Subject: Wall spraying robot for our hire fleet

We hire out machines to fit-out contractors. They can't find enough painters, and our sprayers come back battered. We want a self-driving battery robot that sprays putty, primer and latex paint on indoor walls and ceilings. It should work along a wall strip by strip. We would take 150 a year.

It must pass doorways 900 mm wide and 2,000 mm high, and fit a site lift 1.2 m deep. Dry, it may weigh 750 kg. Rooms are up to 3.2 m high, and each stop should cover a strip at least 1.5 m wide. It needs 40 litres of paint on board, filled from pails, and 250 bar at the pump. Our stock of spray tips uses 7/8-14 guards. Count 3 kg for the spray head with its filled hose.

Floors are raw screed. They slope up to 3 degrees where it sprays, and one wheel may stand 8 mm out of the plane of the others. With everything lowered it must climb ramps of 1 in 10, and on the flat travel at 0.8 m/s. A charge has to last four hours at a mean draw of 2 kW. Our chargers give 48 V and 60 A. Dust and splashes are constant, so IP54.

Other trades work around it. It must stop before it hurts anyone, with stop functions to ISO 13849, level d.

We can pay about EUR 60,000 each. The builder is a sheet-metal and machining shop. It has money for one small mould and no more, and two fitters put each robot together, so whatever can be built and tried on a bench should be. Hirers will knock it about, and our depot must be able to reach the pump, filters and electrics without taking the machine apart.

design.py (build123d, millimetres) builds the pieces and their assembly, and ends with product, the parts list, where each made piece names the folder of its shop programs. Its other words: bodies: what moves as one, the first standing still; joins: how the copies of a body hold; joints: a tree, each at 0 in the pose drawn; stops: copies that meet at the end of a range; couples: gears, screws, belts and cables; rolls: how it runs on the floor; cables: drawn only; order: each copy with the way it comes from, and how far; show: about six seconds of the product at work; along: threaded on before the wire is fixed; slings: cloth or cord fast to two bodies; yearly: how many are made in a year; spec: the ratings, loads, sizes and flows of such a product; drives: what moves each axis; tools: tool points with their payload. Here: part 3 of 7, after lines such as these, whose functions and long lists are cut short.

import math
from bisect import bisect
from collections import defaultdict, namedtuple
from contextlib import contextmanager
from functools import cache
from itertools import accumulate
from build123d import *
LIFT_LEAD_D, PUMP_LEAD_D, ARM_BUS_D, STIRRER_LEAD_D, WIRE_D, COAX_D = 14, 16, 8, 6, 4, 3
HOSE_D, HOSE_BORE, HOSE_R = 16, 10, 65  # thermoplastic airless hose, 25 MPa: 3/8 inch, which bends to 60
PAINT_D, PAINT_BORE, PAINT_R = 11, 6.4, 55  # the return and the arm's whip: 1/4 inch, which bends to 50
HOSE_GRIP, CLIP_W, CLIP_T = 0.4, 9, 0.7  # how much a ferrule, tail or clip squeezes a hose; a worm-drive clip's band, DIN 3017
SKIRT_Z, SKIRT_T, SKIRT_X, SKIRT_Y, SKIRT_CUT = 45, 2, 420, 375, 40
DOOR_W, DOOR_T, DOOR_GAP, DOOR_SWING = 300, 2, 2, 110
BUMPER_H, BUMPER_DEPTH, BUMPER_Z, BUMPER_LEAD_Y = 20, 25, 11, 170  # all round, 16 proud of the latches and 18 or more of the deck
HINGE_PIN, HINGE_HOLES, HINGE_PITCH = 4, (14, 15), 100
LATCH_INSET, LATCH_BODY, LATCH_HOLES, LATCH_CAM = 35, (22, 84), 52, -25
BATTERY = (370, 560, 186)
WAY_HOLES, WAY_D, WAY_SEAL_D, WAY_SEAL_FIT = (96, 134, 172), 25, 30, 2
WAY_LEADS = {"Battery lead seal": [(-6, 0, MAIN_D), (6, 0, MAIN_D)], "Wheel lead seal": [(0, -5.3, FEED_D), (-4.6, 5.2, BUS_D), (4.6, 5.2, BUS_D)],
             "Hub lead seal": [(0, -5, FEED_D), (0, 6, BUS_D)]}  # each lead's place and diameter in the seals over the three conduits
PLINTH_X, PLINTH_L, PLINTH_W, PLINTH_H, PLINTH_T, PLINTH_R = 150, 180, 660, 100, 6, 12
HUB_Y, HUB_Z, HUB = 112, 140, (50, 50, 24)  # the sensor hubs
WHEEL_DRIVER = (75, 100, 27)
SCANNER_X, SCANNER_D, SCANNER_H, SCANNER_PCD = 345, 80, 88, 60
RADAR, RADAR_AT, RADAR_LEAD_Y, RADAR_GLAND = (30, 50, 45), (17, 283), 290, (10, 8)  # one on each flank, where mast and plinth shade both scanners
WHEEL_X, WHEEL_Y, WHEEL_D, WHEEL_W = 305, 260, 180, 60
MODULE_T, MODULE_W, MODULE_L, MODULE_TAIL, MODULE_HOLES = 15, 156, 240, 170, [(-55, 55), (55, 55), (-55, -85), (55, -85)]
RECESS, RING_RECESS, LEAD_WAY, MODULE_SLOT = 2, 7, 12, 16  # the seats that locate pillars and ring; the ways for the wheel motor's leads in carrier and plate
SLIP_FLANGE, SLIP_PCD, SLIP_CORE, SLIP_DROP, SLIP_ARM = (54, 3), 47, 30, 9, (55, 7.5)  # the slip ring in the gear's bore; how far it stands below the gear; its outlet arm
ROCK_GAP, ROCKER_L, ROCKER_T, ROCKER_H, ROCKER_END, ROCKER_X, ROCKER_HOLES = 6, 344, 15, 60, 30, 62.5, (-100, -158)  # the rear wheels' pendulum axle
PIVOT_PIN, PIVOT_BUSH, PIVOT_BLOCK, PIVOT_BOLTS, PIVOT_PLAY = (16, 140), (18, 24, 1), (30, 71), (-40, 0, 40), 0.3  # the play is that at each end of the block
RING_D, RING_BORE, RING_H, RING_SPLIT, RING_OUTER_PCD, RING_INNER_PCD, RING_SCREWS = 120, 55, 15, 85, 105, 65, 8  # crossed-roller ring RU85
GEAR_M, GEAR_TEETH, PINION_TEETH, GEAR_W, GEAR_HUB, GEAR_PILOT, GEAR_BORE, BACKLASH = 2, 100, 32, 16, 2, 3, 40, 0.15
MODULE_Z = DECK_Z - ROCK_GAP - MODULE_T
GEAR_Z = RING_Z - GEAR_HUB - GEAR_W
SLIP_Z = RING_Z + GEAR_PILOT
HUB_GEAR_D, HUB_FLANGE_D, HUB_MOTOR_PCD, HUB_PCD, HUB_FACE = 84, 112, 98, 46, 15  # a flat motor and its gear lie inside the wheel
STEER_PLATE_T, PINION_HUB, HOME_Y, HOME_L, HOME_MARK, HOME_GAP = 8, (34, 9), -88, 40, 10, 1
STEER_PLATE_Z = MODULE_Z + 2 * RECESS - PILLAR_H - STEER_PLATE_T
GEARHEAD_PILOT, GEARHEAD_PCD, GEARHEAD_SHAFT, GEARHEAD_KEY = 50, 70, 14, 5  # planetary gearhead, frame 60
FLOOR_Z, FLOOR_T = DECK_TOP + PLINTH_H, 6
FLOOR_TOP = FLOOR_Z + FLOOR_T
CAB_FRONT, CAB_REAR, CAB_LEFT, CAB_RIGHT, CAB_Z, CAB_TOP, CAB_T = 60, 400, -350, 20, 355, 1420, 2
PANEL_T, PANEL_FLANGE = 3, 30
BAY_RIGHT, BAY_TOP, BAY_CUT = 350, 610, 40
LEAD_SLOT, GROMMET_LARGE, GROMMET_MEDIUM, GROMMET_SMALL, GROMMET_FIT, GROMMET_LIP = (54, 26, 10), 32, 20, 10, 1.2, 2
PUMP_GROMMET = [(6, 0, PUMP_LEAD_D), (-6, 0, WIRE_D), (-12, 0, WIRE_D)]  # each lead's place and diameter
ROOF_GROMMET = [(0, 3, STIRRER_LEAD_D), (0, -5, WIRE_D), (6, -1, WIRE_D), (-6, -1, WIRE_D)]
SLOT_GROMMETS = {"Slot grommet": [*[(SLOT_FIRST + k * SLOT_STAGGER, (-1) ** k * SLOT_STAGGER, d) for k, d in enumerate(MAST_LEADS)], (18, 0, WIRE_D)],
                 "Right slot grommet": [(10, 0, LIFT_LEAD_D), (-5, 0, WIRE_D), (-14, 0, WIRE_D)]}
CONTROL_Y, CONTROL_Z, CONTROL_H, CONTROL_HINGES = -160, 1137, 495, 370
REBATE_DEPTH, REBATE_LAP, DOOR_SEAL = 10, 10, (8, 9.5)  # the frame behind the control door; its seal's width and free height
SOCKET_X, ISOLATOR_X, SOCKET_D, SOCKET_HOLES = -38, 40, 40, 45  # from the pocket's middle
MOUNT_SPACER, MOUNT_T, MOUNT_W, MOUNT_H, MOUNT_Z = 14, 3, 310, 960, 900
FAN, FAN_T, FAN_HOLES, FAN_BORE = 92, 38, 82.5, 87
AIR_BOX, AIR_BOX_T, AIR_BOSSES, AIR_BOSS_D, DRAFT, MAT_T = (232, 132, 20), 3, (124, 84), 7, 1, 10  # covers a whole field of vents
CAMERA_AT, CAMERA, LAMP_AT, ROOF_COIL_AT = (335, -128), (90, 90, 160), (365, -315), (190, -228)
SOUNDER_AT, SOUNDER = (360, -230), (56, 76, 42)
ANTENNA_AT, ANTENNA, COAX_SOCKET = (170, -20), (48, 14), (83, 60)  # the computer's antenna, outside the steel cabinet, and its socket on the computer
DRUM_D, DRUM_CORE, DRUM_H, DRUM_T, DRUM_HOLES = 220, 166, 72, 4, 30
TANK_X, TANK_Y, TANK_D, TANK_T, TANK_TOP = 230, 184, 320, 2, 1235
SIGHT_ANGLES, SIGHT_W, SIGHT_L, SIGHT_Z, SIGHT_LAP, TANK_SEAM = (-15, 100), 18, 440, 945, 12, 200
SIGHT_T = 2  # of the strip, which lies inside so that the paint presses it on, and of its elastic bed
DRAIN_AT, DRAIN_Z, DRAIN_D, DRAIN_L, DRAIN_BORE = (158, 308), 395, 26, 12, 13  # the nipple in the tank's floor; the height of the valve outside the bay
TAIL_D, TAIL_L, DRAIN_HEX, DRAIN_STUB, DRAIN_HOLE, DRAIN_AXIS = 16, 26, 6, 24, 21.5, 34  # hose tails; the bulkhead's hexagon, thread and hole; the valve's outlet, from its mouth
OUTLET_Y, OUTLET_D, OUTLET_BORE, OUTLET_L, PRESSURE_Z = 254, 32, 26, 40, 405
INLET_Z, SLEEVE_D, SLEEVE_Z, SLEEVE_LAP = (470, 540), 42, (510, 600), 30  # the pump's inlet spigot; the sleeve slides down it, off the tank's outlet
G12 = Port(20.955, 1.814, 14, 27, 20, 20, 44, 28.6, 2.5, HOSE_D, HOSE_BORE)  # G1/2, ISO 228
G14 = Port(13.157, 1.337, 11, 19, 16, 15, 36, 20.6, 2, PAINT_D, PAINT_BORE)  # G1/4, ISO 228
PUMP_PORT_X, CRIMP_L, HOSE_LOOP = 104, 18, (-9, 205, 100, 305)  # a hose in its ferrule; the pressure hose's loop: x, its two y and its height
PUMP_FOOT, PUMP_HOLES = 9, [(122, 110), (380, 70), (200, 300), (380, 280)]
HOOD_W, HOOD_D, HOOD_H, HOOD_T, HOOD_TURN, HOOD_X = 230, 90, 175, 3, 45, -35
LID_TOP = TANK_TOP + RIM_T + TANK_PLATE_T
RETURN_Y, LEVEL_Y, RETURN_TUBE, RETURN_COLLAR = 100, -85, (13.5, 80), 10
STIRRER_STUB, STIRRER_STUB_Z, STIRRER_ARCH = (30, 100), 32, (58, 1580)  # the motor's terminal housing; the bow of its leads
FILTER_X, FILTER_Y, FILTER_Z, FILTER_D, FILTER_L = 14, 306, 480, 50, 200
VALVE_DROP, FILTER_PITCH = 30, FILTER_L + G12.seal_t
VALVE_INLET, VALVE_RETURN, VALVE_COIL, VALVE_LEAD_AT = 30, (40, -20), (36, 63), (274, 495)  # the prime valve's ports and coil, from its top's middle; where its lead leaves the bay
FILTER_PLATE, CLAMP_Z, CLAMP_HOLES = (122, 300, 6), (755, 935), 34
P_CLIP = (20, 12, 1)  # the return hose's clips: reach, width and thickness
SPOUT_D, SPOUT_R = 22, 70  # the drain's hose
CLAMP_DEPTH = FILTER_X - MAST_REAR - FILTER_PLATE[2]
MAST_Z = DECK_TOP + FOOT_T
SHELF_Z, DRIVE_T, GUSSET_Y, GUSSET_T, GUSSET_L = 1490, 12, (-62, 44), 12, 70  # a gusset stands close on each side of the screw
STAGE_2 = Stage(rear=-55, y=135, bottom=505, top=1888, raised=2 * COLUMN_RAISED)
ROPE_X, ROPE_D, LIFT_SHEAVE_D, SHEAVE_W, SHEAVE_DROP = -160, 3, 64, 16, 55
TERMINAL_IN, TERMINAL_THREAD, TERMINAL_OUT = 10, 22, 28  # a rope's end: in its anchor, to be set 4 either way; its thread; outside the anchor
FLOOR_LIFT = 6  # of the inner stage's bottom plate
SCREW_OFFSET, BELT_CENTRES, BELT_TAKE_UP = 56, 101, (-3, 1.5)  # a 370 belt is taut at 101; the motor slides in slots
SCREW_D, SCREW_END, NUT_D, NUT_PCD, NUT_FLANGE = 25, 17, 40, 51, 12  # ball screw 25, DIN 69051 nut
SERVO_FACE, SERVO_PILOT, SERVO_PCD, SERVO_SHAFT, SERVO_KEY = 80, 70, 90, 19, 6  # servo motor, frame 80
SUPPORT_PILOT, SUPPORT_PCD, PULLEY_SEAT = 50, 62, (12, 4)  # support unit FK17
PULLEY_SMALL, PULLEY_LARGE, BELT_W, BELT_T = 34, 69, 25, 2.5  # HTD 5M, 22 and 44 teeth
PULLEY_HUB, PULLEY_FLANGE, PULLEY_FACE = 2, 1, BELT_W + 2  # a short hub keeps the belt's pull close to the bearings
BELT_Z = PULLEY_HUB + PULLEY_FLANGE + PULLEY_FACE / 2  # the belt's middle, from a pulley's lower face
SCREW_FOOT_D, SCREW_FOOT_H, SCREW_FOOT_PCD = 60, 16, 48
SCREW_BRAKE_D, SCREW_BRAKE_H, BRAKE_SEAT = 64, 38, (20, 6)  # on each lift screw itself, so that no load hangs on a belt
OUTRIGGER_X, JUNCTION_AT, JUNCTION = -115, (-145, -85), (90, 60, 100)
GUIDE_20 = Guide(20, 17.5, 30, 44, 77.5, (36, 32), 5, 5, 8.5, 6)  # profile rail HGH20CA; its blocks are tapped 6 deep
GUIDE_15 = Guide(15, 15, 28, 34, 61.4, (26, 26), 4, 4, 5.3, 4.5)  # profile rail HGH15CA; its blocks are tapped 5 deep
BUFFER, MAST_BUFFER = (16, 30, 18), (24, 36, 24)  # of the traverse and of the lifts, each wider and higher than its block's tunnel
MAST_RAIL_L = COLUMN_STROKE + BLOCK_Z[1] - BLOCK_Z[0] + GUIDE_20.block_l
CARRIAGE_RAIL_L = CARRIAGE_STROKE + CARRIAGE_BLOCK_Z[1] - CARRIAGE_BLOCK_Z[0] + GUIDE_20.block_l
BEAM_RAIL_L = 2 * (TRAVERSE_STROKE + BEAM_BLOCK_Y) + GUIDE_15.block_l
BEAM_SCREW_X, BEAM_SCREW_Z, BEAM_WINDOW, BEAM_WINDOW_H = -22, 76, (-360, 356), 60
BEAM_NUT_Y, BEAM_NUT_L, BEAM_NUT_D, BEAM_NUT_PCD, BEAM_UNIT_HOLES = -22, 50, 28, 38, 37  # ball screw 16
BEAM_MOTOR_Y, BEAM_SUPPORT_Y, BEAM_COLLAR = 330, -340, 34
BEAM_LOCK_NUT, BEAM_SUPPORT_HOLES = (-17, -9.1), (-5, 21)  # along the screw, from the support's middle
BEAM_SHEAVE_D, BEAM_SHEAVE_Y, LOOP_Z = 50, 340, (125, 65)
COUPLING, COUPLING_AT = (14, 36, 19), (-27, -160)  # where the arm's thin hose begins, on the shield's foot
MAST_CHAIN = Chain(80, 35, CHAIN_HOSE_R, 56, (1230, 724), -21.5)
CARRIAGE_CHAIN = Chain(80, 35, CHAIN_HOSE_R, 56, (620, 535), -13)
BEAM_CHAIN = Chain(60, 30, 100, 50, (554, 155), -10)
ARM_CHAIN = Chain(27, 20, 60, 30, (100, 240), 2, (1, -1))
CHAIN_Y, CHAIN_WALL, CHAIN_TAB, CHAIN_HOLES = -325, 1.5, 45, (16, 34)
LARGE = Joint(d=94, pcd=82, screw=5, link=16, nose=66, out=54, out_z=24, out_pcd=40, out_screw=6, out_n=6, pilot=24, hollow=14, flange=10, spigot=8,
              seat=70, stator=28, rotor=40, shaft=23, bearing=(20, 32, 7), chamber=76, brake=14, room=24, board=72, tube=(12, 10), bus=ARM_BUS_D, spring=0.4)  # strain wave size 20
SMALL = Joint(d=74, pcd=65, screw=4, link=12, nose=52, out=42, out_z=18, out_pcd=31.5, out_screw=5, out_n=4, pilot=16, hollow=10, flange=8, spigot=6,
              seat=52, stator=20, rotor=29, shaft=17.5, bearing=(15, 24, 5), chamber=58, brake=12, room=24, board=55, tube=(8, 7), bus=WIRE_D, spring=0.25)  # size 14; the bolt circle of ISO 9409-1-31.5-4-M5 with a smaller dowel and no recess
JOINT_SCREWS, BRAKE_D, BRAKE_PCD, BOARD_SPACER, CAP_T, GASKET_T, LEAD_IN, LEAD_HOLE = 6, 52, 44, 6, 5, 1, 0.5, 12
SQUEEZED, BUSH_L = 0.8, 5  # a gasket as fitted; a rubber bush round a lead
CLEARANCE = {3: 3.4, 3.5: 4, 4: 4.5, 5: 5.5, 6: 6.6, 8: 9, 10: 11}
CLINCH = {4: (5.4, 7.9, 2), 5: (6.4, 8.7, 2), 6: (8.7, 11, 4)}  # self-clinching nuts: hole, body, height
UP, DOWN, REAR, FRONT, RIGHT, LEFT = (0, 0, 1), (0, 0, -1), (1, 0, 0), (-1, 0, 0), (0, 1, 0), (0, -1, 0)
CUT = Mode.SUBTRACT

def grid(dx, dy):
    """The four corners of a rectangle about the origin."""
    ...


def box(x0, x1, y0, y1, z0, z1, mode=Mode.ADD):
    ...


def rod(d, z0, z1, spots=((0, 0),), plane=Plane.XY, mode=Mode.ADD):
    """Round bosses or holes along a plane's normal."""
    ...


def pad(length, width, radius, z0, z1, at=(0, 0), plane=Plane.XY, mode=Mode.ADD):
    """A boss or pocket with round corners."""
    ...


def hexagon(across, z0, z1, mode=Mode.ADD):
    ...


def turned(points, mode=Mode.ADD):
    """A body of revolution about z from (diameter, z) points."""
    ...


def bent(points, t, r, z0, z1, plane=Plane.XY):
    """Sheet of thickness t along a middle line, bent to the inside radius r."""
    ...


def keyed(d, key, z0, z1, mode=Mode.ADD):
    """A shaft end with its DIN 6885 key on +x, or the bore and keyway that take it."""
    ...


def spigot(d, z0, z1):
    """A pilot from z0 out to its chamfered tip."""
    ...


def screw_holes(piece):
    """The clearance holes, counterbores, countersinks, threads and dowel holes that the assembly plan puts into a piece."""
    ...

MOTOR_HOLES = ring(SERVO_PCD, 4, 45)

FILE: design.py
def tube(d, bore, z0, z1):
    with BuildPart() as p:
        turned([(bore, z0), (d, z0), (d, z1), (bore, z1)])
    return p.part


def hex_nut(d, across, height):
    with BuildPart() as p:
        hexagon(across, 0, height)
        rod(d, 0, height, mode=CUT)
    return p.part


def ball_row(d, z, width):
    """The (diameter, z) points of a row of balls about z, drawn as a band that stands on the diameter d."""
    return [(d, z - width / 2), (d + 1.2, z - width / 2), (d + 1.2, z + width / 2), (d, z + width / 2)]


def bearing_ring(size, outer):
    bore, d, width = size
    split, face = bore + 0.32 * (d - bore) + 0.1 * outer, d if outer else bore
    with BuildPart() as p:
        turned([(face, 0), (split, 0), *ball_row(split, width / 2, width / 2 + 0.05 * outer), (split, width), (face, width)])
    return p.part


def hose(d, bore, radius, *corners):
    """A hose as it lies, through its corners."""
    with BuildPart() as p:
        with BuildLine() as way:
            FilletPolyline(*corners, radius=radius)
        with BuildSketch(Plane(origin=corners[0], z_dir=Vector(corners[1]) - Vector(corners[0]))):
            Circle(d / 2)
            Circle(bore / 2, mode=CUT)
        sweep(path=way.wire())
    return p.part


def hose_union(g):
    with BuildPart() as p:  # the insert inside the hose is left undrawn
        hexagon(g.across, 0, g.nut)
        rod(g.ferrule, g.nut, g.length)
        rod(g.d, 0, g.thread + 2, mode=CUT)
        rod(g.bore, 0, g.length, mode=CUT)
        rod(g.hose - HOSE_GRIP, g.length - CRIMP_L, g.length, mode=CUT)
    return p.part


def hose_clip(d):
    """Its worm lies on +x, with the screw's head toward +y."""
    bore, worm = d - HOSE_GRIP, d / 2 + 4.5
    with BuildPart() as p:
        rod(bore + 2 * CLIP_T, -CLIP_W / 2, CLIP_W / 2)
        box(d / 2 - 1, worm + 4.5, -7, 7, -CLIP_W / 2 - 1, CLIP_W / 2 + 1)
        rod(7, -14, -7, [(worm, 0)], Plane.XZ)
        rod(bore, -CLIP_W, CLIP_W, mode=CUT)
    return p.part


def unit_box(piece, width, height, depth, fins=0, plugs=()):
    """A boxed unit on z = 0 with a mounting ear above and below, cooling fins and plugs on its face."""
    with BuildPart() as p:
        pad(width, height, 3, 0, depth)
        pad(min(width, 30), height + 32, 4, 0, 2)
        for k in range(fins):
            x = width * ((k + 1) / (fins + 1) - 0.5)
            box(x - 1.5, x + 1.5, 0, height / 2, depth - 14, depth, CUT)
        for x, y, w, h in plugs:
            box(x - w / 2, x + w / 2, y - h / 2, y + h / 2, depth, depth + 9)
        screw_holes(piece)
    return p.part


def rail_device(width, height, depth):
    """Switchgear that clips over a 35 mm top-hat rail, EN 60715, whose brims lie at z = 0."""
    with BuildPart() as p:
        box(-width / 2, width / 2, -height / 2, height / 2, -4, depth - 22)
        box(-width / 2, width / 2, -22, 22, depth - 22, depth)
        box(-width / 2, width / 2, -17.5, 17.5, -1, 0, CUT)
        box(-width / 2, width / 2, -16, 16, -4, -1, CUT)
    return p.part


def panel_part(outline, length=24, d=22):
    """A part that goes through a panel at z = 0, with a threaded barrel behind."""
    with BuildPart() as p:
        turned([(0, -length), (d, -length), (d, 0), *outline])
    return p.part


def guide_rail(piece, g, length):
    with BuildPart() as p:
        box(-length / 2, length / 2, -g.rail_w / 2, g.rail_w / 2, 0, g.rail_h)
        for y in (-g.rail_w / 2, g.rail_w / 2 - 2):
            box(-length / 2, length / 2, y, y + 2, 0.35 * g.rail_h, 0.65 * g.rail_h, CUT)
        screw_holes(piece)
    return p.part


def guide_block(piece, g):
    half, lip = g.block_l / 2, 0.65 * g.rail_h - 0.02
    with BuildPart() as p:
        box(-half + 10, half - 10, -g.block_w / 2, g.block_w / 2, 4.6, g.height)
        box(-half, half, -g.block_w / 2 + 0.5, g.block_w / 2 - 0.5, 4.6, g.height - 1)
        box(-half, half, -g.rail_w / 2 - 0.02, g.rail_w / 2 + 0.02, lip, g.rail_h + 0.02, CUT)
        box(-half, half, -g.rail_w / 2 + 1.9, g.rail_w / 2 - 1.9, 0, lip, CUT)
        box(-half, half, -g.rail_w / 2 - 0.5, g.rail_w / 2 + 0.5, 0, 0.35 * g.rail_h + 0.5, CUT)
        screw_holes(piece)
    return p.part

def lift_screw(length):
    """Its origin lies in the drive plate's underside; the ball track is left undrawn. Its lower shoulder stands 3 clear of the foot bearing."""
    track = SCREW_FOOT_H + SCREW_BRAKE_H - length
    with BuildPart() as p:
        turned([(0, -length), (SCREW_END - 1, -length), (SCREW_END, 0.5 - length), (SCREW_END, 14 - length), (0, 14 - length)])
        keyed(*BRAKE_SEAT, 14 - length, track - 2)
        turned([(0, track - 2), (SCREW_D - 4, track - 2), (SCREW_D, track), (SCREW_D, -36), (SCREW_END, -36), (SCREW_END, DRIVE_T + 1), (0, DRIVE_T + 1)])
        keyed(*PULLEY_SEAT, DRIVE_T + 1, DRIVE_T + 30)
    return p.part


def ball_nut(piece, d, bore, flange, flats, t, length):
    with BuildPart() as p:
        rod(flange, 0, t)
        box(-flats / 2, flats / 2, -flange, flange, 0, t, Mode.INTERSECT)
        spigot(d, 0, t - length)
        rod(bore + 0.1, t - length, t, mode=CUT)
        screw_holes(piece)
    return p.part


def pulley(piece, d, hub, bore, key):
    low, high = BELT_Z - PULLEY_FACE / 2, BELT_Z + PULLEY_FACE / 2
    top = high + PULLEY_FLANGE
    with BuildPart() as p:
        turned([(0, 0), (hub, 0), (hub, PULLEY_HUB), (d + 6, PULLEY_HUB), (d + 6, low), (d, low), (d, high), (d + 6, high), (d + 6, top), (0, top)])
        keyed(bore, key, 0, top, CUT)
        screw_holes(piece)
    return p.part


def sheave(d, bore):
    groove = d - ROPE_D - 0.4
    return [(bore, -6), (d + 6, -6), (d + 6, -4), (groove, -ROPE_D / 2 - 0.2), (groove, ROPE_D / 2 + 0.2), (d + 6, 4), (d + 6, 6), (bore, 6)]


def sheave_sleeve(axle, d):
    half = SHEAVE_W / 2 - 0.05
    with BuildPart() as p:
        turned([(axle + 0.1, -half), (d + 3, -half), (d + 3, -6.1), (d, -6.1), (d, 6.1), (d + 3, 6.1), (d + 3, half), (axle + 0.1, half)])
    return p.part


def drag_chain(piece, c):
    """A loop about the origin that hangs toward -z, with strands up at x = -radius and +radius and a tab on each end."""
    r, h, t = c.radius, c.height, CHAIN_WALL
    strand = lambda x, length: [(x, length * k / round(length / c.pitch)) for k in range(round(length / c.pitch) + 1)]
    count = round(math.pi * r / c.pitch) + 1
    bend = [(-r * math.cos(math.pi * k / count), -r * math.sin(math.pi * k / count)) for k in range(1, count)]
    pins = [*strand(-r, c.lengths[0])[::-1], *bend, *strand(r, c.lengths[1])]
    links = [(Location(((a[0] + b[0]) / 2, (a[1] + b[1]) / 2), math.degrees(math.atan2(b[1] - a[1], b[0] - a[0]))), math.dist(a, b)) for a, b in zip(pins, pins[1:])]
    with BuildPart() as p:
        with BuildSketch(Plane.XZ, mode=Mode.PRIVATE) as side:
            add([at * Rectangle(length - 0.12 * h, h, mode=Mode.PRIVATE) for at, length in links])
            with Locations(*pins[1:-1]):
                Circle(0.4 * h)
                Circle(0.16 * h, mode=CUT)
        for y in (-c.width / 2, c.width / 2 - t):
            extrude(side.sketch.moved(Pos(0, y, 0)), amount=t, dir=RIGHT)
        with BuildSketch(Plane.XZ.offset(-c.divider)):
            add([at * Rectangle(0.2 * length, h - t, mode=Mode.PRIVATE) for at, length in links[::2]])
        extrude(amount=t / 2, both=True)
        with BuildSketch(Plane.XZ):
            add([at * Pos(0, way * (h - t) / 2) * Rectangle(0.62 * length, t, mode=Mode.PRIVATE) for at, length in links for way in (-1, 1)])
            for way, length, tab in zip((-1, 1), c.lengths, c.tabs):
                with Locations((way * (r + tab * (h - t) / 2), length - c.pitch / 2)):
                    Rectangle(t, CHAIN_TAB + c.pitch / 2, align=(Align.CENTER, Align.MIN))
        extrude(amount=c.width / 2, both=True)
        screw_holes(piece)
    return p.part


@cache
def make_battery():
    with BuildPart() as p:
        pad(*BATTERY[:2], 8, 0, BATTERY[2])
        box(70, 130, -BATTERY[1] / 2 - 30, -BATTERY[1] / 2, 60, 95)
        screw_holes("Battery")
    return p.part


@cache
def make_wheel_driver():
    return unit_box("Wheel driver", *WHEEL_DRIVER, 5, [(0, -25, 60, 14), (0, -42, 40, 10)])


@cache
def make_sensor_hub():
    return unit_box("Sensor hub", *HUB)


@cache
def make_scanner():
    with BuildPart() as p:
        turned([(0, 0), (SCANNER_D, 0), (SCANNER_D, 42), (SCANNER_D - 10, 46), (SCANNER_D - 16, 76), (SCANNER_D - 6, 78), (SCANNER_D - 6, SCANNER_H), (0, SCANNER_H)])
        screw_holes("Scanner")
    return p.part


@cache
def make_flank_radar():
    with BuildPart() as p:  # it looks along +x
        add(unit_box("Flank radar", *RADAR))
        rod(RADAR_GLAND[0], -RADAR_GLAND[1], 0, [(RADAR_LEAD_Y - RADAR_AT[1], 0)])
    return p.part


@cache
def make_bumper():
    """From the middle of one side of the skirt round a corner to the middle of the next."""
    x, y, cut = SKIRT_X + BUMPER_DEPTH / 2, SKIRT_Y + BUMPER_DEPTH / 2, SKIRT_CUT + (SKIRT_T + BUMPER_DEPTH) / 2 * (2 - math.sqrt(2))
    with BuildPart() as p:
        bent([(0.5, y), (x - cut, y), (x, y - cut), (x, 0.5)], BUMPER_DEPTH, 2 * SKIRT_T, -BUMPER_H / 2, BUMPER_H / 2)
    return p.part


@cache
def make_module_spacer():
    return tube(20, CLEARANCE[8], 0, ROCK_GAP)


@cache
def make_pivot_bush():
    (d, flange, t), bore = PIVOT_BUSH, PIVOT_PIN[0] + 0.06
    with BuildPart() as p:
        turned([(bore, -ROCKER_T), (d - 1, -ROCKER_T), (d, 1 - ROCKER_T), (d, 0), (flange, 0), (flange, t), (bore + 1, t), (bore, t - LEAD_IN)])
    return p.part


@cache
def make_hinge_leaf():
    with BuildPart() as p:
        box(0, 2.5, -22, -4.5, -25, 25)
        for z in (-25, 8.1):
            rod(2 * HINGE_PIN, z, z + 16.9, [(HINGE_PIN, 0)])
            box(0, 2.5, -5, 0, z, z + 16.9)
            with Locations(Pos(HINGE_PIN, 0, 0) * Rot(0, 0, -DOOR_SWING)):
                box(2.5 - HINGE_PIN, 1.5, 0, 8, z, z + 16.9)  # the stop
        rod(4, -9, 9, [(HINGE_PIN, 0)])
        screw_holes("Hinge leaf")
    return p.part


@cache
def make_hinge_flap():
    with BuildPart() as p:
        box(0, 2.5, 4.5, 22, -25, 25)
        box(0, 2.5, 0, 5, -8, 8)
        rod(2 * HINGE_PIN, -8, 8, [(HINGE_PIN, 0)])
        rod(4.1, -8, 8, [(HINGE_PIN, 0)], mode=CUT)
        screw_holes("Hinge flap")
    return p.part


@cache
def make_latch():
    with BuildPart() as p:
        pad(28, 120, 6, 0, 7, plane=Plane.YZ)
        pad(*LATCH_BODY, 2, -12, 0, plane=Plane.YZ)
        pad(20, 88, 4, 6, 7, plane=Plane.YZ, mode=CUT)
        pad(17, 85, 3, 6, 9, plane=Plane.YZ)
        rod(8.1, -12, 0, [(0, LATCH_CAM)], Plane.YZ, CUT)
        screw_holes("Latch")
    return p.part


@cache
def make_latch_cam():
    with BuildPart() as p:
        rod(8, -13, -1, plane=Plane.YZ)
        box(-15, -12.1, -8, LATCH_INSET + 7, -8, 8)
        box(-15, -DOOR_T - 0.2, LATCH_INSET + 4, LATCH_INSET + 13, -8, 8)
        chamfer(p.edges().filter_by(Axis.Y).group_by(Axis.X)[-1], 3)  # ramps that draw the door in
    return p.part


@cache
def make_latch_tongue():
    with BuildPart() as p:
        box(-15, -DOOR_T - REBATE_DEPTH - 0.1, -8, LATCH_INSET - 1, -8, 8)
        chamfer(p.edges().group_by(Axis.X)[-1], 2.2)  # ramps that draw the door onto its seal
        rod(8, -13, -1, plane=Plane.YZ)
    return p.part


@cache
def make_pull():
    with BuildPart() as p:
        pad(18, 68, 3, 0, 16)
        box(-9, 9, -20, 20, 0, 11, CUT)
        screw_holes("Pull")
    return p.part


@cache
def make_slewing_ring():
    with BuildPart() as p:
        turned([(RING_SPLIT, 0), (RING_D, 0), (RING_D, RING_H - LEAD_IN), (RING_D - 2 * LEAD_IN, RING_H), (RING_SPLIT, RING_H)])
        screw_holes("Slewing ring")
    return p.part


@cache
def make_slewing_inner_ring():
    with BuildPart() as p:
        turned([(RING_BORE, 0), (RING_SPLIT - 0.1, 0), (RING_SPLIT - 0.1, RING_H), (RING_BORE, RING_H)])
        screw_holes("Slewing inner ring")
    return p.part


@cache
def make_slip_ring():
    (flange, t), d, foot = SLIP_FLANGE, GEAR_BORE - 0.4, GEAR_Z - SLIP_DROP - SLIP_Z
    with BuildPart() as p:
        turned([(0, foot), (d, foot), (d, 0), (flange, 0), (flange, t), (SLIP_CORE + 0.1, t), *ball_row(SLIP_CORE + 0.1, -3, 4.1)[::-1], (SLIP_CORE + 0.1, foot + 3), (0, foot + 3)])
        screw_holes("Slip ring")
    return p.part


@cache
def make_slip_ring_core():
    """Its leads leave through an arm that lies in the module plate's slot, and so keeps it from turning."""
    (reach, t), half, top = SLIP_ARM, MODULE_SLOT / 2 - 0.2, MODULE_Z + MODULE_T - SLIP_Z
    with BuildPart() as p:
        rod(SLIP_CORE, GEAR_Z - SLIP_DROP - SLIP_Z + 3.1, top)
        turned(ball_row(SLIP_CORE, -3, 4))
        box(-half, half, -reach, 0, top - t, top)
    return p.part


@cache
def make_wheel_motor():
    with BuildPart() as p:
        d = HUB_GEAR_D
        turned([(0, -31), (d - 6, -31), (d, -28), (d, -8), (HUB_FLANGE_D, -8), (HUB_FLANGE_D, 0), (d, 0), (d, 58), (d - 4, 60), (30.1, 60), (30.1, 40), (0, 40)])
        screw_holes("Wheel motor")
    return p.part


@cache
def make_wheel_motor_flange():
    with BuildPart() as p:
        turned([(0, 40.1), (30, 40.1), (30, 60.2), (60, 60.2), (60, 70), (30, 70), (30, 74), (0, 74)])
        screw_holes("Wheel motor flange")
    return p.part


@cache
def make_wheel():
    half = WHEEL_W / 2
    with BuildPart() as p:
        turned([(30.1, HUB_FACE), (124, HUB_FACE), (124, -half), (WHEEL_D - 10, -half), (WHEEL_D, 5 - half), (WHEEL_D, half - 5), (WHEEL_D - 10, half),
                (124, half), (118, HUB_FACE + 8), (30.1, HUB_FACE + 8)])
        screw_holes("Wheel")
    return p.part


def gear_motor(piece, d, length):
    with BuildPart() as p:
        pad(62, 62, 6, -10, 0)
        turned([(0, -length), (d - 8, -length), (d, 4 - length), (d, -62), (d - 4, -62), (d - 4, -10), (0, -10)])
        spigot(GEARHEAD_PILOT, 0, 3)
        rod(17.1, -20, 3, mode=CUT)
        screw_holes(piece)
    return p.part


@cache
def make_steering_motor():
    return gear_motor("Steering motor", 60, 136)


@cache
def make_steering_motor_shaft():
    with BuildPart() as p:
        rod(17, -19.9, GEAR_Z - STEER_PLATE_Z)
        keyed(GEARHEAD_SHAFT, GEARHEAD_KEY, GEAR_Z - STEER_PLATE_Z, GEAR_Z - STEER_PLATE_Z + GEAR_W + PINION_HUB[1] - 1)
    return p.part


@cache
def make_stirrer_motor():
    with BuildPart() as p:
        add(gear_motor("Stirrer motor", 74, 130))
        rod(STIRRER_STUB[0], 30, STIRRER_STUB[1], [(0, -STIRRER_STUB_Z)], Plane.XZ)
    return p.part


@cache
def make_stirrer_motor_shaft():
    with BuildPart() as p:
        turned([(0, -19.9), (17, -19.9), (17, 8), (GEARHEAD_SHAFT, 8), (GEARHEAD_SHAFT, 38), (0, 38)])
        box(6, 8, -7, 7, 12, 38, CUT)
    return p.part


@cache
def make_home_switch():
    with BuildPart() as p:
        rod(8, -HOME_L, 0)
    return p.part


@cache
def make_switch_nut():
    return hex_nut(8, 13, 4)


@cache
def make_hatch_switch():
    with BuildPart() as p:
        rod(12, -HOME_L, 0)
    return p.part


@cache
def make_mast_switch():
    with BuildPart() as p:
        rod(12, -HOME_L - 5, 0)
    return p.part


@cache
def make_hatch_switch_nut():
    return hex_nut(12, 18, 6)


@cache
def make_computer():
    return unit_box("Computer", 180, 150, 58, 11, [(-50, -45, 40, 16), (10, -45, 40, 16), (60, -45, 24, 16), (*COAX_SOCKET, 8, 8)])


@cache
def make_servo_drive():
    return unit_box("Servo drive", 55, 160, 110, 3, [(0, -55, 18, 36), (0, -18, 18, 24)])


@cache
def make_pump_drive():
    return unit_box("Pump drive", 130, 170, 110, 8, [(0, -55, 100, 24)])


@cache
def make_converter():
    return unit_box("Converter", 90, 160, 50, 6, [(0, -55, 70, 16)])


@cache
def make_contactor():
    return unit_box("Contactor", 56, 56, 62, 0, [(-14, 0, 12, 12), (14, 0, 12, 12)])


@cache
def make_stop_contactor():
    return unit_box("Stop contactor", 36, 58, 62)


@cache
def make_main_fuse():
    return unit_box("Main fuse", 36, 84, 34)


@cache
def make_branch_fuse():
    return unit_box("Branch fuse", 20, 56, 34)


@cache
def make_charge_fuse():
    return unit_box("Charge fuse", 24, 56, 34)


@cache
def make_precharge_unit():
    return unit_box("Precharge unit", 28, 56, 48)


@cache
def make_brake_chopper():
    return unit_box("Brake chopper", 44, 120, 90, 3, [(0, -35, 24, 16)])


@cache
def make_top_hat_rail():
    with BuildPart() as p:
        box(-140, 140, -13.5, 13.5, -7.5, 0)
        box(-140, 140, -17.5, 17.5, -1, 0)
        box(-140, 140, -12.5, 12.5, -6.5, 0, CUT)
        screw_holes("Top hat rail")
    return p.part


@cache
def make_safety_relay():
    return rail_device(90, 96, 100)


@cache
def make_terminal_block():
    return rail_device(80, 80, 52)


@cache
def make_plate_spacer():
    return tube(14, CLEARANCE[5], 0, MOUNT_SPACER)


@cache
def make_board_spacer():
    return tube(6, 3.4, 0, BOARD_SPACER)


@cache
def make_conduit():
    return tube(WAY_D - 0.1, WAY_D - 2, -PLINTH_H / 2, PLINTH_H / 2)


def lead_holes(leads, z0, z1):
    """A tight hole for each lead, given as (x, y, diameter)."""
    for x, y, d in leads:
        rod(d, z0, z1, [(x, y)], mode=CUT)


def way_seal(piece):
    """It plugs the cabinet's floor over a conduit."""
    with BuildPart() as p:
        turned([(0, -FLOOR_T), (WAY_SEAL_D - 1, -FLOOR_T), (WAY_SEAL_D + WAY_SEAL_FIT, 2 - FLOOR_T), (WAY_SEAL_D + WAY_SEAL_FIT, 0), (WAY_SEAL_D + 6, 0), (WAY_SEAL_D + 6, 3), (0, 3)])
        lead_holes(WAY_LEADS[piece], -FLOOR_T, 3)
    return p.part


@cache
def make_battery_lead_seal():
    return way_seal("Battery lead seal")


@cache
def make_wheel_lead_seal():
    return way_seal("Wheel lead seal")


@cache
def make_hub_lead_seal():
    return way_seal("Hub lead seal")


def grommet(d, t, *leads):
    """It grips a sheet of thickness t under z = 0, and each lead."""
    with BuildPart() as p:
        turned([(0, -t - 2), (d - 1, -t - 2), (d + GROMMET_LIP, -t), (d + GROMMET_FIT, -t), (d + GROMMET_FIT, 0), (d + 6, 0), (d + 6, 2), (0, 2)])
        lead_holes(leads, -t - 2, 2)
    return p.part


@cache
def make_pump_lead_grommet():
    return grommet(GROMMET_LARGE, CAB_T, *PUMP_GROMMET)


@cache
def make_hose_grommet():
    return grommet(GROMMET_LARGE, CAB_T, (0, 0, G12.ferrule - GROMMET_FIT))


@cache
def make_roof_grommet():
    return grommet(GROMMET_MEDIUM, PANEL_T, *ROOF_GROMMET)


@cache
def make_small_grommet():
    return grommet(GROMMET_SMALL, CAB_T, (0, 0, WIRE_D))


@cache
def make_large_lead_bush():
    return tube(LEAD_HOLE + 0.4, LARGE.bus, 0, BUSH_L)


@cache
def make_small_lead_bush():
    return tube(LEAD_HOLE + 0.4, SMALL.bus, 0, BUSH_L)


@cache
def make_large_shaft_bush():
    return tube(LARGE.hollow + 0.6, LARGE.bus, 0, BUSH_L)


@cache
def make_small_shaft_bush():
    return tube(SMALL.hollow + 0.6, SMALL.bus, 0, BUSH_L)


@cache
def make_door_seal():
    width, height = DOOR_SEAL
    with BuildPart() as p:  # the door's inner face squeezes it to 8
        pad(DOOR_W - 1, CONTROL_H - 1, 10, 0, height)
        pad(DOOR_W - 1 - 2 * width, CONTROL_H - 1 - 2 * width, 2, 0, height, mode=CUT)
    return p.part


def slot_grommet(piece):
    length, width, radius = LEAD_SLOT
    with BuildPart() as p:
        for more, z0, z1 in ((4, 0, 1.5), (GROMMET_FIT, -PANEL_T, 0), (GROMMET_LIP, -PANEL_T - 1, -PANEL_T)):
            pad(length + more, width + more, radius + more / 2, z0, z1)
        lead_holes(SLOT_GROMMETS[piece], -PANEL_T - 1, 1.5)
    return p.part


@cache
def make_slot_grommet():
    return slot_grommet("Slot grommet")


@cache
def make_right_slot_grommet():
    return slot_grommet("Right slot grommet")


@cache
def make_fan():
    with BuildPart() as p:
        pad(FAN, FAN, 5, 0, FAN_T)
        rod(FAN_BORE, 0, FAN_T, mode=CUT)
        rod(34, 2, FAN_T - 2)
        for k in range(7):
            with Locations(Rot(0, 0, 360 * k / 7) * Pos(30, 0, FAN_T / 2) * Rot(35, 0, 0)):
                Box(30, 20, 1.5)
        screw_holes("Fan")
    return p.part


@cache
def make_filter_mat():
    with BuildPart() as p:  # cut 1 oversize, so that it sticks in its box
        pad(AIR_BOX[0] - 2 * AIR_BOX_T + 1, AIR_BOX[1] - 2 * AIR_BOX_T + 1, 2.5, 0, MAT_T)
        rod(AIR_BOSS_D, 0, MAT_T, grid(*AIR_BOSSES), mode=CUT)
    return p.part


def clinch_nut(d):
    shank, body, height = CLINCH[d]
    with BuildPart() as p:
        turned([(d, -0.9), (shank, -0.9), (shank, 0), (body, 0), (body, height), (d, height)])
    return p.part


@cache
def make_clinch_nut_m4():
    return clinch_nut(4)


@cache
def make_clinch_nut_m5():
    return clinch_nut(5)


@cache
def make_clinch_nut_m6():
    return clinch_nut(6)


@cache
def make_nut():
    return hex_nut(5, 8, 4.7)


@cache
def make_nut_m4():
    return hex_nut(4, 7, 3.2)


@cache
def make_nut_m6():
    return hex_nut(6, 10, 5.2)


@cache
def make_button():
    return panel_part([(30, 0), (30, 7), (27, 9), (22, 9), (22, 12), (0, 12)])


@cache
def make_stop_button():
    return panel_part([(46, 0), (46, 3), (28, 4), (28, 18), (42, 20), (42, 28), (30, 34), (0, 35)])


@cache
def make_main_switch():
    with BuildPart() as p:
        add(panel_part([(40, 0), (40, 5), (30, 9), (0, 9)]))
        pad(10, 38, 4, 9, 22)
    return p.part


@cache
def make_lamp():
    return panel_part([(50, 0), (50, 22), (46, 24), (46, 38), (34, 46), (0, 48)])


@cache
def make_antenna():
    d, h = ANTENNA
    return panel_part([(d, 0), (d, h - 4), (d - 8, h), (0, h)])


@cache
def make_level_sensor():
    return panel_part([(30, 0), (30, 40), (14, 44), (14, 56), (0, 56)])


@cache
def make_panel_nut():
    with BuildPart() as p:
        hexagon(27, -4, 0)
        rod(22, -4, 0, mode=CUT)
    return p.part


@cache
def make_charging_socket():
    with BuildPart() as p:
        pad(56, 56, 5, 0, 3)
        turned([(0, -26), (SOCKET_D, -26), (SOCKET_D, 3), (44, 3), (44, 18), (0, 18)])
        screw_holes("Charging socket")
    return p.part


@cache
def make_isolator():
    with BuildPart() as p:
        pad(56, 56, 5, 0, 3)
        turned([(0, -26), (SOCKET_D, -26), (SOCKET_D, 10), (30, 13), (0, 13)])
        pad(10, 38, 4, 13, 22)
        screw_holes("Isolator")
    return p.part


@cache
def make_camera():
    with BuildPart() as p:
        pad(*CAMERA[:2], 6, 55, CAMERA[2])
        fillet(p.edges().group_by(Axis.Z)[-1], 5)
        pad(CAMERA[0] - 10, CAMERA[1] - 10, 6, 0, 55)
        rod(26, -CAMERA[0] / 2, 3 - CAMERA[0] / 2, [(-20, 115), (20, 115)], Plane.YZ, CUT)
        screw_holes("Camera")
    return p.part


@cache
def make_sounder():
    return unit_box("Sounder", *SOUNDER)


@cache
def make_hose_drum():
    t = DRUM_T
    with BuildPart() as p:
        turned([(0, 0), (DRUM_D, 0), (DRUM_D, t), (DRUM_CORE, t), (DRUM_CORE, DRUM_H - t), (DRUM_D - 16, DRUM_H - t), (DRUM_D - 16, DRUM_H),
                (DRUM_CORE - 2 * t, DRUM_H), (DRUM_CORE - 2 * t, t), (0, t)])
        screw_holes("Hose drum")
    return p.part


@cache
def make_hose_coil():
    with BuildPart() as p:
        with BuildSketch(Plane.XZ):
            with Locations(*[(DRUM_CORE / 2 + HOSE_D / 2, DRUM_T + 0.3 + HOSE_D / 2 + k * (HOSE_D - 0.2)) for k in range(4)]):
                Circle(HOSE_D / 2)
        revolve(axis=Axis.Z)
    return p.part


@cache
def make_pump():
    x, y, z = PUMP_PORT_X - TANK_X, OUTLET_Y - TANK_Y, PRESSURE_Z - FLOOR_TOP
    shoulder, mouth = (height - FLOOR_TOP for height in INLET_Z)
    with BuildPart() as p:
        box(-120, 160, -132, 126, 0, PUMP_FOOT)
        pad(220, 205, 25, 60, 130, (-8, 108), Plane.YZ)
        rod(150, -90, 60, [(-36, 105)], Plane.YZ)
        box(-60, 60, -70, 0, PUMP_FOOT, 40)
        rod(64, x + 10, 60, [(y, z)], Plane.YZ)
        rod(34, x, x + 10, [(y, z)], Plane.YZ)
        rod(G12.d, x - G12.thread, x, [(y, z)], Plane.YZ)
        rod(52, z, shoulder, [(0, y)])
        rod(OUTLET_D, shoulder, mouth, [(0, y)])
        rod(OUTLET_BORE, shoulder, mouth, [(0, y)], mode=CUT)
        rod(G12.bore, x - G12.thread, x + 10, [(y, z)], Plane.YZ, CUT)
        screw_holes("Pump")
    return p.part


@cache
def make_suction_sleeve():
    return tube(SLEEVE_D, OUTLET_D - HOSE_GRIP, *SLEEVE_Z)


@cache
def make_sleeve_clip():
    return hose_clip(SLEEVE_D)


@cache
def make_strainer():
    with BuildPart() as p:
        turned([(OUTLET_BORE - 2, -14), (OUTLET_BORE - 0.2, -14), (OUTLET_BORE - 0.2, 0), (60, 0), (60, 22), (44, 30), (0, 30), (0, 29), (43, 29), (58, 21.5), (58, 1), (OUTLET_BORE - 2, 1)])
        for angle in range(0, 180, 30):
            with Locations(Pos(0, 0, 11) * Rot(0, 0, angle)):
                Box(70, 4, 16, mode=CUT)
    return p.part


def sight_strip(outside, window):
    with BuildPart() as p:
        with BuildSketch(Plane.YZ):
            SlotOverall(SIGHT_L + 2 * SIGHT_LAP, SIGHT_W + 2 * SIGHT_LAP, rotation=90)
            if window:
                SlotOverall(SIGHT_L, SIGHT_W, rotation=90, mode=CUT)
        extrude(amount=TANK_D)
        rod(outside, -SIGHT_L, SIGHT_L, mode=Mode.INTERSECT)
        rod(outside - 2 * SIGHT_T, -SIGHT_L, SIGHT_L, mode=CUT)
    return p.part


@cache
def make_sight_gasket():
    return sight_strip(TANK_D - 2 * TANK_T, True)


@cache
def make_sight_glass():
    return sight_strip(TANK_D - 2 * TANK_T - 2 * SIGHT_T, False)


@cache
def make_drain_nipple():
    with BuildPart() as p:  # flush with the tank's floor
        turned([(DRAIN_BORE, 0), (DRAIN_D, 0), (DRAIN_D, -DRAIN_L), (TAIL_D, -DRAIN_L), (TAIL_D, -DRAIN_L - TAIL_L), (DRAIN_BORE, -DRAIN_L - TAIL_L)])
    return p.part


@cache
def make_drain_hose():
    return hose(SPOUT_D, TAIL_D - HOSE_GRIP, SPOUT_R, (*DRAIN_AT, BAY_TOP - DRAIN_L), (*DRAIN_AT, DRAIN_Z), (CAB_FRONT + CAB_T + DRAIN_HEX, DRAIN_AT[1], DRAIN_Z))


@cache
def make_drain_clip():
    return hose_clip(SPOUT_D)


@cache
def make_drain_bulkhead():
    with BuildPart() as p:
        hexagon(G12.across, -DRAIN_HEX, 0)
        rod(G12.d, 0, DRAIN_STUB)
        rod(TAIL_D, -DRAIN_HEX - TAIL_L, -DRAIN_HEX)
        rod(DRAIN_BORE, -DRAIN_HEX - TAIL_L, DRAIN_STUB, mode=CUT)
    return p.part


@cache
def make_bulkhead_nut():
    return hex_nut(G12.d, G12.across, DRAIN_HEX)


@cache
def make_drain_valve():
    axis, end = [(0, DRAIN_AXIS)], DRAIN_AXIS + 16
    with BuildPart() as p:  # its tail lies along +y, and its handle opposite the inlet; the ball is left undrawn
        hexagon(G12.across, 0, G12.thread)
        rod(32, G12.thread, end)
        rod(TAIL_D, -17 - TAIL_L, 0, axis, Plane.XZ)
        rod(9, end, end + 4)
        pad(50, 10, 4, end + 4, end + 14)
        rod(G12.d, 0, G12.thread, mode=CUT)
        rod(DRAIN_BORE, 0, DRAIN_AXIS - 10, mode=CUT)
        rod(DRAIN_BORE, -17 - TAIL_L, -10, axis, Plane.XZ, CUT)
    return p.part


@cache
def make_bonded_seal():
    return tube(G12.seal_d, G12.d + 0.1, 0, G12.seal_t)


@cache
def make_return_seal():
    return tube(G14.seal_d, G14.d + 0.1, 0, G14.seal_t)


@cache
def make_filter():
    d, top, port, deep = FILTER_D, FILTER_L, G12.d, G12.thread + 2
    with BuildPart() as p:
        turned([(port, 0), (d - 14, 0), (d - 14, 22), (d, 30), (d, top - 40), (d - 4, top - 40), (d - 4, top - 36), (d, top - 36), (d, top - 10), (d - 16, top),
                (port, top), (port, top + G12.thread), (12, top + G12.thread), (12, top - 14), (28, top - 20), (28, 36), (12, 30), (12, deep), (port, deep)])
        hexagon(38, 0, 18)
        rod(port, 0, deep, mode=CUT)
        rod(12, deep, 18, mode=CUT)
    return p.part

@cache
def make_prime_valve():
    """Paint passes from the inlet on -y up to the filters; the seat, drawn shut as when spraying, lets it off to the tank by the elbow on +y."""
    axis, (y, z), (coil, reach) = [(0, -VALVE_DROP)], VALVE_RETURN, VALVE_COIL
    with BuildPart() as p:
        pad(46, 46, 5, -56, 0)
        rod(G12.d, 0, G12.thread)
        rod(30, 0, VALVE_INLET, axis, Plane.XZ)
        rod(G12.d, VALVE_INLET, VALVE_INLET + G12.thread, axis, Plane.XZ)
        box(-11, 11, 0, y + 11, -2 * VALVE_DROP - z, z)
        rod(G14.d, z, z + G14.thread, [(0, y)])
        rod(coil, -reach, 0, axis, Plane.YZ)
        rod(12, -VALVE_DROP - 8, G12.thread, mode=CUT)
        rod(G12.bore, 0, VALVE_INLET + G12.thread, axis, Plane.XZ, CUT)
        rod(G14.bore, -VALVE_DROP - 4, z + G14.thread, [(0, y)], mode=CUT)
        rod(5, -y, -12, axis, Plane.XZ, CUT)
    return p.part


@cache
def make_hose_union():
    return hose_union(G12)


@cache
def make_pressure_hose():
    (x, near, far, low), z, deep = HOSE_LOOP, FILTER_Z - VALVE_DROP, G12.seal_t + G12.length - CRIMP_L
    return hose(HOSE_D, HOSE_BORE, HOSE_R, (PUMP_PORT_X - deep, OUTLET_Y, PRESSURE_Z), (x, OUTLET_Y, PRESSURE_Z), (x, near, low), (FILTER_X, far, low), (FILTER_X, far, z),
                (FILTER_X, FILTER_Y - VALVE_INLET - deep, z))


@cache
def make_return_union():
    return hose_union(G14)


@cache
def make_return_nipple():
    d, length = RETURN_TUBE
    with BuildPart() as p:
        rod(d, -length, 0)
        rod(G14.seal_d + 1, 0, RETURN_COLLAR)
        rod(G14.d, RETURN_COLLAR, RETURN_COLLAR + G14.thread)
        rod(8, -length, RETURN_COLLAR + G14.thread, mode=CUT)
    return p.part


@cache
def make_return_hose():
    """From the prime valve up beside the filters, and in a bow through the hood's open end onto the lid."""
    deep, bow = G14.seal_t + G14.length - CRIMP_L, LID_TOP + 2 * PAINT_R
    valve, clips = (FILTER_X, FILTER_Y + VALVE_RETURN[0]), (FILTER_X + CLAMP_DEPTH + P_CLIP[2] + PAINT_D / 2, FILTER_Y + CLAMP_HOLES + P_CLIP[0])
    lid, outside = (tuple(Vector(TANK_X, TANK_Y) + Vector(HOOD_X, y).rotate(Axis.Z, HOOD_TURN))[:2] for y in (RETURN_Y, RETURN_Y + 2 * PAINT_R + 1))
    return hose(PAINT_D, PAINT_BORE, PAINT_R, (*valve, FILTER_Z + VALVE_RETURN[1] + deep), (*valve, FILTER_Z + 90), (*clips, CLAMP_Z[0] - 60), (*clips, CLAMP_Z[1] + 120),
                (*outside, TANK_TOP - 50), (*outside, bow), (*lid, bow), (*lid, LID_TOP + RETURN_COLLAR + deep))


@cache
def make_return_clip():
    reach, width, t = P_CLIP
    with BuildPart() as p:
        box(0, t, -7, reach, -width / 2, width / 2)
        rod(PAINT_D - HOSE_GRIP + 2 * t, -width / 2, width / 2, [(t + PAINT_D / 2, reach)])
        rod(PAINT_D - HOSE_GRIP, -width / 2, width / 2, [(t + PAINT_D / 2, reach)], mode=CUT)
        screw_holes("Return clip")
    return p.part


@cache
def make_filter_clamp():
    with BuildPart() as p:
        box(-CLAMP_DEPTH, -0.5, -CLAMP_HOLES - 9, CLAMP_HOLES + 9, -15, 15)
        rod(FILTER_D, -15, 15, mode=CUT)
        screw_holes("Filter clamp")
    return p.part


@cache
def make_inclinometer():
    return unit_box("Inclinometer", 46, 46, 26)


@cache
def make_junction_box():
    return unit_box("Junction box", JUNCTION[1], JUNCTION[0], JUNCTION[2])


@cache
def make_mast_rail():
    return guide_rail("Mast rail", GUIDE_20, MAST_RAIL_L)


@cache
def make_carriage_rail():
    return guide_rail("Carriage rail", GUIDE_20, CARRIAGE_RAIL_L)


@cache
def make_mast_block():
    return guide_block("Mast block", GUIDE_20)


@cache
def make_beam_rail():
    return guide_rail("Beam rail", GUIDE_15, BEAM_RAIL_L)


@cache
def make_beam_block():
    return guide_block("Beam block", GUIDE_15)


@cache
def make_buffer():
    with BuildPart() as p:
        pad(*BUFFER[:2], 2, 0, BUFFER[2])
        rod(CLEARANCE[5], 0, BUFFER[2], mode=CUT)
    return p.part


@cache
def make_mast_buffer():
    with BuildPart() as p:
        pad(*MAST_BUFFER[:2], 2, 0, MAST_BUFFER[2])
        screw_holes("Mast buffer")
    return p.part


@cache
def make_screw_brake():
    h = SCREW_BRAKE_H
    with BuildPart() as p:
        turned([(28, 0), (SCREW_BRAKE_D, 0), (SCREW_BRAKE_D, h - 1), (SCREW_BRAKE_D - 2, h), (28, h), (28, h - 2), (32.2, h - 2), (32.2, 2), (28, 2)])
        screw_holes("Screw brake")
    return p.part


@cache
def make_screw_brake_hub():
    with BuildPart() as p:
        rod(32, 2.1, SCREW_BRAKE_H - 2.1)
        keyed(*BRAKE_SEAT, 0, SCREW_BRAKE_H, CUT)
    return p.part


@cache
def make_column_screw():
    return lift_screw(SHELF_Z - MAST_Z - 4)


@cache
def make_column_nut():
    return ball_nut("Column nut", NUT_D, SCREW_D, 62, 48, NUT_FLANGE, 62)


@cache
def make_carriage_screw():
    return lift_screw(STAGE_2.top - STAGE_2.bottom - FLOOR_LIFT - DRIVE_T - 4)


@cache
def make_carriage_nut():
    return ball_nut("Carriage nut", NUT_D, SCREW_D, 62, 48, NUT_FLANGE, 62)


@cache
def make_screw_support():
    with BuildPart() as p:
        rod(77, -22, 0)
        box(-30.5, 30.5, -30.5, 30.5, -22, 0, Mode.INTERSECT)
        spigot(SUPPORT_PILOT, -32, 10)
        rod(26.1, -32, 10, mode=CUT)
        screw_holes("Screw support")
    return p.part


@cache
def make_screw_support_sleeve():
    with BuildPart() as p:  # inner rings, collars and the lock nut that the screw hangs by
        turned([(SCREW_END, -36), (32, -36), (32, -32.1), (26, -32.1), (26, 10.1), (32, 10.1), (32, DRIVE_T + 1), (SCREW_END, DRIVE_T + 1)])
    return p.part


@cache
def make_foot_bearing():
    return bearing_ring((17, 35, 10), True)


@cache
def make_foot_bearing_inner():
    return bearing_ring((17, 35, 10), False)


@cache
def make_lift_motor():
    with BuildPart() as p:
        pad(SERVO_FACE, SERVO_FACE, 6, -12, 0)
        pad(SERVO_FACE, SERVO_FACE, 22, -140, -12)
        rod(14, -140, -12, MOTOR_HOLES, mode=CUT)  # room for the nuts
        rod(64, -162, -140)
        spigot(SERVO_PILOT, 0, 3)
        rod(22.1, -30, 3, mode=CUT)
        screw_holes("Lift motor")
    return p.part


@cache
def make_lift_motor_shaft():
    with BuildPart() as p:
        rod(22, -29.9, DRIVE_T + 1)
        keyed(SERVO_SHAFT, SERVO_KEY, DRIVE_T + 1, 38)
    return p.part


@cache
def make_motor_pulley():
    return pulley("Motor pulley", PULLEY_SMALL, 36, SERVO_SHAFT, SERVO_KEY)


@cache
def make_screw_pulley():
    return pulley("Screw pulley", PULLEY_LARGE, 30, *PULLEY_SEAT)


@cache
def make_belt():
    slope = math.asin((PULLEY_LARGE - PULLEY_SMALL) / 2 / BELT_CENTRES)
    with BuildPart() as p:
        for more, mode in ((BELT_T, Mode.ADD), (0, CUT)):
            large, small = PULLEY_LARGE / 2 + more, PULLEY_SMALL / 2 + more
            tangent = lambda x, r, side: (x + r * math.sin(slope), side * r * math.cos(slope))
            with BuildSketch():
                with BuildLine():
                    ThreePointArc(tangent(0, large, 1), (-large, 0), tangent(0, large, -1))
                    ThreePointArc(tangent(BELT_CENTRES, small, 1), (BELT_CENTRES + small, 0), tangent(BELT_CENTRES, small, -1))
                    for side in (-1, 1):
                        Line(tangent(0, large, side), tangent(BELT_CENTRES, small, side))
                make_face()
            extrude(amount=BELT_W, mode=mode)
    return p.part


@cache
def make_rope_terminal():
    with BuildPart() as p:
        rod(5, -TERMINAL_IN, TERMINAL_THREAD - TERMINAL_IN)
        hexagon(5.5, TERMINAL_THREAD - TERMINAL_IN, TERMINAL_THREAD - TERMINAL_IN + 5)
        rod(7, TERMINAL_THREAD - TERMINAL_IN + 5, TERMINAL_THREAD - TERMINAL_IN + 9)  # the swivel, in which the stud turns while the rope stands still
        rod(5.4, TERMINAL_THREAD - TERMINAL_IN, TERMINAL_OUT)
    return p.part


@cache
def make_lift_sheave():
    with BuildPart() as p:
        turned(sheave(LIFT_SHEAVE_D, 12.1))
    return p.part


@cache
def make_lift_sheave_sleeve():
    return sheave_sleeve(8, 12)


@cache
def make_beam_sheave():
    with BuildPart() as p:
        turned(sheave(BEAM_SHEAVE_D, 10.1))
    return p.part


@cache
def make_beam_sheave_sleeve():
    return sheave_sleeve(6, 10)


@cache
def make_beam_screw():
    with BuildPart() as p:
        rod(16, BEAM_SUPPORT_Y + 11, BEAM_MOTOR_Y - BEAM_COLLAR)
        rod(10, BEAM_SUPPORT_Y + BEAM_LOCK_NUT[0], BEAM_MOTOR_Y - 20)
        keyed(10, 3, BEAM_MOTOR_Y - 20, BEAM_MOTOR_Y + 10)
    return p.part


@cache
def make_beam_nut():
    return ball_nut("Beam nut", BEAM_NUT_D, 16, 48, 40, 10, 47)


@cache
def make_beam_motor():
    with BuildPart() as p:  # z lies along the screw
        box(-19, -BEAM_SCREW_X, -26, 26, -24, 22)
        box(-BEAM_SCREW_X, 8 - BEAM_SCREW_X, -43, 43, -30, 30)
        pad(60, 60, 12, 8 - BEAM_SCREW_X, 165, plane=Plane.YZ)
        rod(52, 165, 195, plane=Plane.YZ)
        rod(20.1, -24, 16, mode=CUT)
        screw_holes("Beam motor")
    return p.part


@cache
def make_beam_motor_sleeve():
    with BuildPart() as p:
        add(tube(20, 10.02, -BEAM_COLLAR, 15.9))
        box(0, 6.5, -1.52, 1.52, -BEAM_COLLAR, 15.9, CUT)
        screw_holes("Beam motor sleeve")
    return p.part


@cache
def make_beam_support():
    with BuildPart() as p:
        box(-19, -BEAM_SCREW_X, -22, 22, -9, 10)
        box(-BEAM_SCREW_X, 4 - BEAM_SCREW_X, -44, 44, BEAM_SUPPORT_HOLES[0] - 8, BEAM_SUPPORT_HOLES[1] + 8)
        rod(15.1, -9, 10, mode=CUT)
        screw_holes("Beam support")
    return p.part


@cache
def make_beam_support_sleeve():
    end, face = BEAM_LOCK_NUT
    with BuildPart() as p:  # inner rings, collar and the lock nut that draws them against the screw's shoulder: it takes the thrust both ways
        turned([(10, end), (18, end), (18, face), (15, face), (15, 10.1), (18, 10.1), (18, 11), (10, 11)])
    return p.part


@cache
def make_hose_coupling():
    return unit_box("Hose coupling", *COUPLING)


@cache
def make_mast_chain():
    return drag_chain("Mast chain", MAST_CHAIN)


@cache
def make_carriage_chain():
    return drag_chain("Carriage chain", CARRIAGE_CHAIN)


@cache
def make_beam_chain():
    return drag_chain("Beam chain", BEAM_CHAIN)


@cache
def make_arm_chain():
    return drag_chain("Arm chain", ARM_CHAIN)


def circular_spline(piece, j):
    """The strain wave gear's fixed part, with the outer ring of its crossed-roller bearing."""
    rear = -j.flange - j.spigot
    with BuildPart() as p:
        turned([(j.out + 0.1, rear), (j.seat - 1.04, rear), (j.seat - 0.04, rear + 0.5), (j.seat - 0.04, -j.flange), (j.d, -j.flange), (j.d, 0), (j.nose, 0),
                (j.nose, j.out_z - 4.5), (j.nose - 1, j.out_z - 4), (j.out + 0.1, j.out_z - 4)])
        screw_holes(piece)
    return p.part
